**Kick-off: medium solid-phase extraction cartridge**

Laboratories that measure basic compounds in water, food and body fluids clean up each sample first. They need a closed, single-use extraction cartridge. A syringe or small pump drives liquid in at the top and out at the bottom. The packing holds the basic compounds, then gives them up to a later solvent. This is the medium size. We expect to make 500,000 a year.

Targets:
- Packed volume 0.7 to 0.9 ml, with an exchange capacity of at least 0.1 meq.
- No more than 40 mm long and 17 mm across, so that neighbours on a manifold stay clear.
- Works at 10 bar and survives 25 bar once without bursting.
- Packing stays put when the cartridge is turned over or the plunger is drawn back. None of it leaves with the liquid.
- Gloved fingers or gripper jaws can hold it against a 27 N push.

Interfaces, both Luer slip to ISO 80369-7, with a 6% taper on the diameter:
- Inlet, female: 4.270 to 4.315 mm at the mouth, at least 7.5 mm deep.
- Outlet, male: 3.925 to 3.990 mm at the tip, at least 7.5 mm long, bore under 2.9 mm, end chamfer under 0.5 mm.
- After a 27 N push, each joint holds a 23 N pull.

It meets water, methanol, acetonitrile, and dilute acids and alkalis, for minutes each. Nothing may leach out that would show in an analysis. It is stored and used at 15 to 25 °C, supplied clean and dry, and thrown away whole.

We are a laboratory-ware maker with moulding, extrusion, machining, welding, bonding and automatic assembly in house. Outside suppliers cover tooling, glass, rubber, metal pressings, filter media, packaging and fine chemicals.

## Design

**What the pressure and the hands ask for**

Two load cases matter. The first is pressure: 10 bar in use and 25 bar once. The second is the hand: 27 N to seat a Luer joint, and a pull of 23 N that it must then hold. Flow hardly loads anything. At a drop a second, I estimate that a bed of this size resists with a few hundredths of a bar at most.

The Luer cones are fixed, so the freedom lies in the bed and in how I close the housing round it.

**Wide bed or long bed**

I want about 0.77 ml. If I use the full 40 mm of length, the bed becomes 16 mm high and 7.8 mm across. That works, but it gives a third less filter face to clog and leaves no length in hand. If I use the full 17 mm of width, the bore grows to about 11.1 mm. A floor 1.3 mm thick, taken as a clamped disc at 25 bar, then sees 0.75 × 2.5 × 5.55² / 1.3² = 34 MPa. Polypropylene yields at about 30.

I settle between the two. The bore is 9.4 mm at the bottom and the bed is 10.9 mm high. Draft opens the bore to 9.6 mm at the top of the bed, so the volume is π × 4.754² × 10.9 = 774 mm³. The same floor sum now gives 0.75 × 2.5 × 4.7² / 1.3² = 24.5 MPa.

**Packing and what holds it**

The packing must survive both acid and alkali. Silica-based exchangers dissolve slowly in alkali, so I choose porous sulfonated polystyrene-divinylbenzene beads, 85 µm across, with 1.0 meq/g. They are bought in bulk and poured in dry.

A porous disc closes each end of the bed. I buy these frits die-cut from sintered polyethylene with 20 µm pores, about a quarter of the bead size. Beads could also slip round the edge, so each frit is 0.1 mm larger than its seat. The draft means one diameter can't serve both seats. A 9.5 mm disc suits the lower seat but would be 0.1 mm loose in the upper one, so the upper frit is 9.7 mm. They are 0.75 and 1.0 mm thick, which lets the feeders tell them apart.

A frit lying on a flat floor would drain only over the outlet hole. I put eight ribs under it, each 0.5 mm wide, and dish the floor 0.2 mm towards the outlet. The ribs carry the frit close to the top of the floor's R0.3 corner, so its square edge lies flat.

**Closing the top**

The housing needs one opening wide enough for frits and beads. I could split it halfway up the barrel, but then the seam is made beside loose beads, and melt or stray beads spoil the joint. So the body is a deep cup with the outlet tip, and a cap carries the inlet.

Pressure lifts the cap over a 10.05 mm circle: 79 mm² × 2.5 MPa = 198 N. A screwed cap with a rubber ring would hold that, but it adds a piece and puts an elastomer in contact with the solvents. Glue risks leaching. Welding adds nothing, provided body and cap are the same plastic. I use natural medical polypropylene for both.

Polypropylene is semi-crystalline. It freezes too quickly for a small pointed ridge on a butt joint to seal reliably, so I choose an ultrasonic shear joint. The cap has a plug 0.4 mm larger in diameter than the body's throat, and it melts its way down over a land 1.3 mm high. The weld area is π × 10.05 × 1.3 = 41 mm², so 25 bar shears it at 4.8 MPa.

About 9 mm³ melts, and it needs somewhere to go. Below the land is a ring-shaped trap of nearly 7 mm³. Above it, the body's mouth clears the plug by 0.15 mm a side and takes about 11 mm³ more. The plug's nose runs 0.1 mm clear of the bore and keeps flash away from the frit.

The nose also presses on the upper frit. I fill the bed about 0.3 mm high, and the plug pushes the frit home as the weld closes. The body's rim meets the cap's plate and sets the depth. If someone draws the plunger back, the plug holds the frit down.

**Something to hold**

The cap's plate runs out to a 15.2 mm flange, which overhangs the barrel by 1.5 mm a side. Its skirt covers the rim but stops 0.6 mm above the weld zone, so a split nest can back the barrel there. With fingers under the whole flange, 27 N acts about 1.75 mm outside the plug and bends the 1.1 mm plate at 6 × 27 × 1.75 / (2π × 5.25 × 1.1²) = 7 MPa. With fingers under half of it, that becomes about 14, or 17 if they touch only the edge.

The inlet joint needs a hold too. At 10 bar the liquid pushes a plain slip tip out with about 13 N. If it slips, acid or solvent sprays out, and nobody holds a pump's line. So the cap's mouth carries two lugs, 7.8 mm across, for the threaded collar of a locking tip. They are 0.9 mm thick where they leave the boss and 2 mm long, so 13 N shears them at 13 / (2 × 0.9 × 2) = 3.6 MPa. The collar reaches about 3.7 mm down the boss, which is 6.6 mm wide there and clears the collar's 7 mm thread. Turning the tip home takes about 0.1 N·m, or 7 N at each side of the flange. Slip tips still fit, but the pack tells the user to work at 10 bar only through a locking tip.

**Moulding two pieces**

At 500,000 a year, injection moulding suits both pieces.

The body's mould parts at the barrel's widest point, 24.3 mm above the tip. The Luer cone therefore forms in unsplit steel and has no seam to leak. Below the weld the side wall stays between 1.0 and 1.25 mm. It thins to 0.7 mm at the mouth, above the weld, where there is no pressure. The side gate sits at weld height on the outside, so the welding nest needs a relief for its stub.

In the cap, the plug is cored out to a chamber 6.6 to 6.8 mm across. This thins the plug and feeds liquid to the middle half of the frit's face. The plug covers the outer half, which is fed sideways through the frit. The inlet boss is 6.35 mm at its waist and flares to 7.65 mm at the plate. Its wall is about 1.1 mm near the mouth and thickens towards the root. The waist and the lugs need two side jaws, which open before the socket leaves its pin, so nothing squeezes the warm socket. The lugs make these jaws cost a little more. Each lug starts at the jaws' parting, so it draws freely.

The Luer limits are tighter than general moulding holds. The steel for both cones is ground to size after the first shots, and each lot is gauged.

**Assembly**

1. Stand the body tip down, carried on its shoulder.
2. Press in the lower frit. It drops freely until about 6 mm above its seat, then starts to grip.
3. Dose the beads, vibrate them level and clear the mouth.
4. Press the upper frit onto the bed.
5. Close the nest, set the cap on the ramp in the mouth, and weld it down 1.5 mm. The horn bears on the flange, within 5 mm of the seam.
6. Inspect for voids and tilted frits, and test samples for leaks, flow and burst.

**Check against the brief**

- Packed volume: met, 0.77 ml.
- Capacity: met on an estimated 0.3 g fill, which gives 0.3 meq. The fill is still to be weighed.
- Size: met, 34.75 mm long and 15.3 mm across the gate mark.
- 10 bar working: met by calculation for the housing. The floor sees 9.8 MPa and the weld 1.9. The foot of the wall, 1.08 mm thick, bends at no more than 9.8 × (1.3 / 1.08)² = 14 MPa. The inlet's lugs see 3.6 MPa from the liquid; tightening the locking tip adds a pull still to be worked out. A plain slip tip isn't shown to hold: it holds 22 N after a full push, but less than the liquid's 13 N if pushed in with under 16 N.
- 25 bar once: to be tested. The floor's 24.5 MPa stays under 30, and the weld's 4.8 under solid polypropylene's shear yield of about 17. The foot of the wall would bend at about 35 MPa if it held the floor rigidly. It gives, so the stress is lower, but I expect the skin of the R0.3 floor corner to yield locally. Before release I must work out that corner with the wall's give. If the wall still exceeds 30, its foot grows to 1.2 mm, for 29 MPa held rigidly.
- Packing stays put: met, since the plug holds the upper frit down on a full bed.
- No packing in the liquid: to be tested. Tilted frits are one risk, hence the inspection. The other is the upper frit's squeeze, which drops to 0.03 mm at the frit's top edge when the bore is at its upper limit, before the frit's own tolerance. Both frits need a diameter tolerance that keeps a squeeze, and the lower seat needs close limits, which the model lacks.
- Grip against 27 N: met if fingers or jaws span at least half the flange, with up to 17 MPa in the plate against 30 at yield.
- Luer sizes: met. The tip is 3.93 to 3.99 mm with a 2.5 mm bore and a 0.35 mm chamfer, and the socket is 4.270 to 4.315 mm. Both cones are at least 7.5 mm long, counting their end chamfers.
- 23 N pull: missed by 1 N on paper, and still to be tested. With friction of 0.3, a straight 27 N push gives 27 × (0.30 − 0.03) / (0.30 + 0.03) = 22 N. A slight twist while seating should add to it, so I ask the buyer whether the push may include a quarter turn. If not, both cones must grip better before release, and still pass a leak test. That takes friction of 0.38, since 27 × (0.38 − 0.03) / (0.38 + 0.03) = 23 N. Which surface gives it has to be found by trial, and the model doesn't have it.
- Solvents and leaching: only polypropylene, polyethylene and the resin are wetted, and all stand these liquids for minutes at 15 to 25 °C. Blank extracts are to be tested.
- Supplied clean and dry: not shown. Cleaning, drying and a sealed pack are still to be planned.

Two weak spots stay open. Someone may still work at 10 bar through a slip tip, against the words on the pack, and must then hold the joint while pressing. I ask the buyer whether 10 bar may be kept to locking tips; if not, the slip joint needs a clip, which isn't drawn. The cap's plug and boss root are almost 2 mm thick, so they cool slowly and may sink. If that spoils the weld land or socket, they must be made thinner.

I accept two others. The chamber above the upper frit holds nearly 0.2 ml, which must be pushed through with air. The polyethylene frits rule out an autoclave.

design.py (build123d, millimetres) builds the pieces and their assembly, and ends with product, the parts list, where each made piece names the folder of its shop programs. Its other words: bodies: what moves as one, the first standing still; joins: how the copies of a body hold; order: each copy with the way it comes from, and how far; stands: false if it is held, hung or bolted down; in_place: wound, tied or threaded where it sits; yearly: how many are made in a year; spec: the ratings, loads, sizes and flows of such a product; tolerances: datums, sizes and fits that matter, by piece.

FILE: design.py
from math import radians, sqrt, tan

from build123d import *


DRAFT = 0.5  # degrees
CORNER_R, EDGE_R = 0.3, 0.2
LEAD_IN = 0.3
FIT_BAND = [-0.05, 0.05]  # on the diameters of bore, throat and weld land

# Luer slip faces, ISO 80369-7: a male cone at the outlet, a female one at the inlet
LUER_TAPER = 0.06  # on the diameter
LUER_LENGTH = 7.6
TIP_D, TIP_BAND, TIP_CHAMFER = 3.96, [-0.03, 0.03], 0.35
SOCKET_D, SOCKET_BAND = 4.29, [-0.02, 0.025]
SOCKET_CHAMFER = 0.5

# Body: z = 0 at the end of the tip, its gate toward +x
OUTLET_END_D, OUTLET_TOP_D = 2.5, 2.7
ROOT_D, ROOT_H, ROOT_R = 5.3, 0.4, 0.6
BARREL_LOW_D, BARREL_TOP_D, BARREL_CORNER_R = 11.5, 12.2, 0.4
BORE_LOW_D = 9.4
FLOOR_AT_OUTLET, FLOOR_AT_WALL = 1.1, 1.3  # dished: it drains, and is thickest where pressure bends it most
RIBS, RIB_W, RIB_H, RIB_FROM_D = 8, 0.5, 0.4, 3.2
BODY_GATE_D, BODY_GATE_Z, BODY_GATE_ANGLE = 1.5, 24.3, -140
GATE_STUB_H = 0.1

# Packing: each frit is 0.1 larger than its own seat in the drafted bore
LOWER_FRIT_D, LOWER_FRIT_T = 9.5, 0.75
UPPER_FRIT_D, UPPER_FRIT_T = 9.7, 1.0
BED_H = 10.9  # as packed: it is filled a little higher, and the plug pushes the upper frit home

# Cap: z = 0 under its plate, where the body's rim meets it, its gate toward +x
FLANGE_D, FLANGE_H, PLATE = 15.2, 2.8, 1.1
BOSS_WAIST_D, BOSS_WAIST_DOWN, BOSS_FLARE_R = 6.35, 1.7, 18
LUG_D, LUG_ROOT_D, LUG_ARC = 7.8, 6.0, 36  # two lugs at the mouth for a locking tip, rooted inside the boss's wall
LUG_CREST_H, LUG_ROOT_H = 0.5, 1.0
PLUG_L = 5.0
CHAMBER_TOP_D, CHAMBER_LOW_D = 6.6, 6.8
CHAMBER_CORNER_R = 0.5
SKIRT_PLAY = 0.3  # on the diameter
CAP_GATE_PAD_D, CAP_GATE_D, CAP_GATE_ANGLE = 1.4, 0.8, -106

# Ultrasonic shear joint of plug and bore, below the skirt, where the welder's split nest backs the barrel; sizes a side
NOSE_GAP, NOSE_H = 0.1, 0.4  # the plug's nose clears the bore, and keeps flash off the frit
THROAT_STEP, TRAP_H = 0.2, 0.8  # the bore opens to a throat: flash trap under the weld
WELD_BITE, WELD_H = 0.2, 1.3  # the plug as moulded is so much larger than the throat, and melts its way in
MOUTH_GAP = 0.15  # the mouth clears the plug: flash trap over the weld

SLOPE = tan(radians(DRAFT))
SHOULDER_Z = LUER_LENGTH + ROOT_H
SEAT_Z = SHOULDER_Z + FLOOR_AT_OUTLET + RIB_H
BED_Z = SEAT_Z + LOWER_FRIT_T
UPPER_FRIT_Z = BED_Z + BED_H
PLUG_Z = UPPER_FRIT_Z + UPPER_FRIT_T
TRAP_Z = PLUG_Z + NOSE_H
WELD_Z = TRAP_Z + TRAP_H
WELD_MID_Z = WELD_Z + WELD_H / 2
RIM_Z = PLUG_Z + PLUG_L
TOP_Z = RIM_Z + LUER_LENGTH
LAND_STEP = THROAT_STEP + WELD_BITE
MOUTH_STEP = LAND_STEP + MOUTH_GAP
CAP_GATE_Z = PLATE - FLANGE_H / 2


def bore_r(z):
    """Radius of the body's drafted bore at a height."""
    return BORE_LOW_D / 2 + SLOPE * (z - SEAT_Z)


def off_bore(step, z, zero=0):
    """The (radius, height) point that lies a step outside the bore at height z, in a piece whose origin is at height zero."""
    return bore_r(z) + step, z - zero


def boss_r(z):
    """Radius of the cap's flared boss at a height."""
    return BOSS_WAIST_D / 2 + BOSS_FLARE_R - sqrt(BOSS_FLARE_R**2 - (LUER_LENGTH - BOSS_WAIST_DOWN - z) ** 2)


def corners(section, *points):
    """The corners of a half section at these (radius, height) points."""
    return [section.vertices().sort_by_distance((r, z, 0))[0] for r, z in points]


def make_body():
    tip_end, tip_root = (TIP_D / 2, 0), ((TIP_D + LUER_TAPER * LUER_LENGTH) / 2, LUER_LENGTH)
    root, shoulder = (ROOT_D / 2, SHOULDER_Z), (BARREL_LOW_D / 2, SHOULDER_Z)
    rim = [(BARREL_TOP_D / 2 - SLOPE * (RIM_Z - BODY_GATE_Z), RIM_Z), off_bore(MOUTH_STEP, RIM_Z)]
    floor_corner = off_bore(0, SHOULDER_Z + FLOOR_AT_WALL)
    with BuildPart() as body:
        with BuildSketch(Plane.XZ) as section:
            with BuildLine():
                Polyline(tip_end, tip_root, root,  # male Luer cone
                         shoulder, (BARREL_TOP_D / 2, BODY_GATE_Z), *rim,  # barrel, drafted both ways from the parting
                         off_bore(MOUTH_STEP, WELD_Z + WELD_H + WELD_BITE + MOUTH_GAP),  # mouth, and the ramp where the weld starts
                         off_bore(THROAT_STEP, WELD_Z + WELD_H), off_bore(THROAT_STEP, TRAP_Z + THROAT_STEP),  # throat
                         off_bore(0, TRAP_Z), floor_corner,  # bore
                         (OUTLET_TOP_D / 2, SHOULDER_Z + FLOOR_AT_OUTLET), (OUTLET_END_D / 2, 0), close=True)
            make_face()
            chamfer(corners(section, tip_end), TIP_CHAMFER)
            fillet(corners(section, root), ROOT_R)
            fillet(corners(section, shoulder), BARREL_CORNER_R)
            fillet(corners(section, floor_corner), CORNER_R)
            fillet(corners(section, tip_root, *rim), EDGE_R)
        revolve(axis=Axis.Z)
        # Ribs on the floor, running out into the wall
        with BuildSketch(Plane.XY.offset(SEAT_Z)):
            with PolarLocations(RIB_FROM_D / 2, RIBS):
                Rectangle((BORE_LOW_D - RIB_FROM_D) / 2 + RIB_W, RIB_W, align=(Align.MIN, Align.CENTER))
        extrude(amount=-RIB_H, taper=-DRAFT)
        # Stub of the side gate
        with BuildSketch(Plane.YZ.offset(BARREL_TOP_D / 2 + GATE_STUB_H)):
            with Locations((0, BODY_GATE_Z)):
                Circle(BODY_GATE_D / 2)
        extrude(amount=-2 * GATE_STUB_H)
    return body.part


def make_cap():
    skirt_r, skirt_z = (BARREL_TOP_D + SKIRT_PLAY) / 2, PLATE - FLANGE_H
    boss_top, boss_root = (boss_r(LUER_LENGTH), LUER_LENGTH), (boss_r(PLATE), PLATE)
    socket_mouth, socket_end = (SOCKET_D / 2, LUER_LENGTH), ((SOCKET_D - LUER_TAPER * LUER_LENGTH) / 2, 0)
    chamber_top = (CHAMBER_TOP_D / 2, 0)
    nose_end, nose_root = [off_bore(-NOSE_GAP, z, RIM_Z) for z in (PLUG_Z, WELD_Z)]
    weld_edge, plug_root = [off_bore(LAND_STEP, z, RIM_Z) for z in (WELD_Z, RIM_Z)]
    groove, skirt_mouth = [plug_root, (skirt_r, 0)], (skirt_r - SLOPE * skirt_z, skirt_z)
    flange_low, flange_top = [((FLANGE_D - SLOPE * FLANGE_H) / 2, z) for z in (skirt_z, PLATE)]
    with BuildPart() as cap:
        with BuildSketch(Plane.XZ) as section:
            with BuildLine():
                Polyline(boss_top, socket_mouth, socket_end,  # female Luer cone
                         chamber_top, (CHAMBER_LOW_D / 2, -PLUG_L), nose_end, nose_root,  # hollow plug
                         weld_edge, *groove, skirt_mouth,  # weld land, and the groove for the body's rim
                         flange_low, (FLANGE_D / 2, CAP_GATE_Z), flange_top, boss_root)  # flange, drafted both ways from the parting
                RadiusArc(boss_root, boss_top, BOSS_FLARE_R)
            make_face()
            chamfer(corners(section, socket_mouth), SOCKET_CHAMFER)
            chamfer(corners(section, skirt_mouth), LEAD_IN)
            fillet(corners(section, chamber_top), CHAMBER_CORNER_R)
            fillet(corners(section, boss_root), CORNER_R)
            fillet(corners(section, nose_end, *groove, flange_low, flange_top), EDGE_R)
        revolve(axis=Axis.Z)
        # Locking lugs, half a turn apart, each starting at the parting of the side jaws
        with BuildSketch(Plane.YZ):
            for side in (1, -1):
                with BuildLine():
                    Polyline((side * LUG_ROOT_D / 2, LUER_LENGTH), (side * LUG_D / 2, LUER_LENGTH),
                             (side * LUG_D / 2, LUER_LENGTH - LUG_CREST_H),
                             (side * LUG_ROOT_D / 2, LUER_LENGTH - LUG_ROOT_H), close=True)
                make_face()
        revolve(axis=Axis.Z, revolution_arc=LUG_ARC)
        # Stub of the side gate, on a low round pad
        for d, high in ((CAP_GATE_PAD_D, GATE_STUB_H / 2), (CAP_GATE_D, GATE_STUB_H)):
            with BuildSketch(Plane.YZ.offset(FLANGE_D / 2 + high)):
                with Locations((0, CAP_GATE_Z)):
                    Circle(d / 2)
            extrude(amount=-2 * GATE_STUB_H)
    return cap.part


def make_lower_frit():
    with BuildPart() as frit:
        Cylinder(LOWER_FRIT_D / 2, LOWER_FRIT_T, align=(Align.CENTER, Align.CENTER, Align.MIN))
    return frit.part


def make_upper_frit():
    with BuildPart() as frit:
        Cylinder(UPPER_FRIT_D / 2, UPPER_FRIT_T, align=(Align.CENTER, Align.CENTER, Align.MIN))
    return frit.part


def make_sorbent_bed():
    """The poured beads, as the 0.8 ml that they fill between the frits."""
    with BuildPart() as bed:
        Cone(bore_r(BED_Z), bore_r(UPPER_FRIT_Z), BED_H, align=(Align.CENTER, Align.CENTER, Align.MIN))
    return bed.part


if __name__ == "__main__":
    assembly = Compound(children=[
        Location((0, 0, 0), (0, 0, BODY_GATE_ANGLE)) * make_body(),  # Body-1
        Location((0, 0, SEAT_Z)) * make_lower_frit(),  # Lower frit-1
        Location((0, 0, BED_Z)) * make_sorbent_bed(),  # Sorbent bed-1
        Location((0, 0, UPPER_FRIT_Z)) * make_upper_frit(),  # Upper frit-1
        Location((0, 0, RIM_Z), (0, 0, CAP_GATE_ANGLE)) * make_cap(),  # Cap-1
    ])

# Ratings and handling: a Luer pair slides freely until the cones touch, then wedges
RATED_BAR = 10
LUER_PUSH, LUER_PULL, LUER_WEDGE = 27, 22, 0.3
LUER_TOUCH = round((SOCKET_D - TIP_D) / LUER_TAPER, 1)
LUER_IN = LUER_TOUCH + LUER_WEDGE
LUER_ON = {"from": 0, "to": LUER_IN, "curve": [[0, 0], [LUER_TOUCH, 0.2], [LUER_IN, LUER_PUSH]],
           "by": ["taper friction"], "source": "ISO 80369-7 assembly force"}
LUER_OFF = {"from": LUER_IN, "to": 0, "curve": [[LUER_IN, LUER_PULL], [LUER_TOUCH, 0.2], [0, 0]],
            "by": ["taper friction"], "source": "worked"}
BY_FLANGE = {"grip": "Cap-1", "at": [FLANGE_D / 2, 0, RIM_Z + CAP_GATE_Z]}
PLUNGER_STROKE = 44  # 5 ml; at a drop a second the packing adds 0.2 N to the syringe's own friction

product = {
    "name": "Solid-phase extraction cartridge with Luer ends, 0.8 ml",
    "yearly": 500000,
    "pieces": {
        "Body": {"folder": "body", "material": "PP medical", "finish": "clear"},  # unpigmented and slightly milky
        "Cap": {"folder": "cap", "material": "PP medical", "finish": "clear"},  # unpigmented and slightly milky
        "Lower frit": {"bought": f"porous sintered PE filter frit, 20 um, {LOWER_FRIT_D} x {LOWER_FRIT_T}",
                       "material": "HDPE", "finish": "white plastic", "grams": 0.03},
        "Upper frit": {"bought": f"porous sintered PE filter frit, 20 um, {UPPER_FRIT_D} x {UPPER_FRIT_T}",
                       "material": "HDPE", "finish": "white plastic", "grams": 0.04},
        "Sorbent bed": {"bought": "porous PS/DVB cation-exchange resin beads, 85 um, 1.0 meq/g, in bulk",
                        "material": "PS/DVB resin", "finish": "#8c7048 plastic", "grams": 0.3},
    },
    "bodies": {"cartridge": ["Body-1", "Lower frit-1", "Sorbent bed-1", "Upper frit-1", "Cap-1"]},
    "joins": [["Lower frit-1", "Body-1", "press"], ["Upper frit-1", "Body-1", "press"],
              ["Cap-1", "Body-1", "weld"]],  # ultrasonic shear weld in the throat
    "order": [{"put": ["Body-1"]},
              {"put": ["Lower frit-1"], "from": [0, 0, 1], "travel": 20},
              {"put": ["Sorbent bed-1"], "in_place": "poured"},
              {"put": ["Upper frit-1"], "from": [0, 0, 1], "travel": 8},
              {"put": ["Cap-1"], "from": [0, 0, 1], "travel": 8}],
    "stands": False,  # it hangs on a syringe or sits in a manifold's hub
    # The Luer cones have the standard's limits: their steel is ground to size after the first shots, and each lot is gauged
    "tolerances": {
        "Body": {"features": [{"at": [(TIP_D + LUER_TAPER * LUER_LENGTH / 2) / 2, 0, LUER_LENGTH / 2], "size": TIP_BAND},
                              {"at": [bore_r(UPPER_FRIT_Z), 0, UPPER_FRIT_Z], "size": FIT_BAND},
                              {"at": [bore_r(WELD_MID_Z) + THROAT_STEP, 0, WELD_MID_Z], "size": FIT_BAND}]},
        "Cap": {"features": [{"at": [(SOCKET_D - LUER_TAPER * LUER_LENGTH / 2) / 2, 0, LUER_LENGTH / 2], "size": SOCKET_BAND},
                             {"at": [bore_r(WELD_MID_Z) + LAND_STEP, 0, WELD_MID_Z - RIM_Z], "size": FIT_BAND}]},
    },
    "spec": {
        "size": [FLANGE_D, FLANGE_D, TOP_Z], "bar": RATED_BAR, "range_c": [15, 25],  # stored and used at room temperature
        "mates": [["Body-1", "luer male"], ["Cap-1", "luer female"]],
        "wetted": ["Cap-1", "Upper frit-1", "Sorbent bed-1", "Lower frit-1", "Body-1"],
        "meets": ["water", "methanol", "acetonitrile", "dilute acid", "dilute alkali"],
        "flows": [{"of": "water", "bar": RATED_BAR, "in": [0, 0, TOP_Z - 1], "out": [0, 0, 1], "bore": 2}],
        "loads": [{"in": "Body-1", "bar": RATED_BAR}, {"in": "Cap-1", "bar": RATED_BAR},
                  {"on": "Cap-1", "newtons": LUER_PUSH, "way": [0, 0, -1], "at": [SOCKET_D / 2, 0, TOP_Z - 1]}],
        "acts": [
            {"act": "lift", "mate": "bench", **BY_FLANGE, "from": 0, "to": 50, "by": ["weight"],
             "curve": [[0, 0.017], [50, 0.017]], "source": "worked"},
            {"act": "luer slip on, syringe into the inlet", "mate": "luer male", **BY_FLANGE, **LUER_ON},
            {"act": "luer slip on, outlet into a hub", "mate": "luer female", **BY_FLANGE, **LUER_ON},
            {"act": "syringe plunger", "mate": "5 ml syringe", "hold": "Cap-1", "from": 0, "to": PLUNGER_STROKE,  # the thumb is on the syringe
             "by": ["plunger friction", "back pressure"], "curve": [[0, 0], [0.5, 5], [2, 3.2], [PLUNGER_STROKE, 3.2]],
             "source": "usual plunger friction; back pressure worked"},
            {"act": "luer slip off, syringe from the inlet", "mate": "luer male", **BY_FLANGE, **LUER_OFF},
            {"act": "luer slip off, outlet from the hub", "mate": "luer female", **BY_FLANGE, **LUER_OFF},
        ],
    },
}
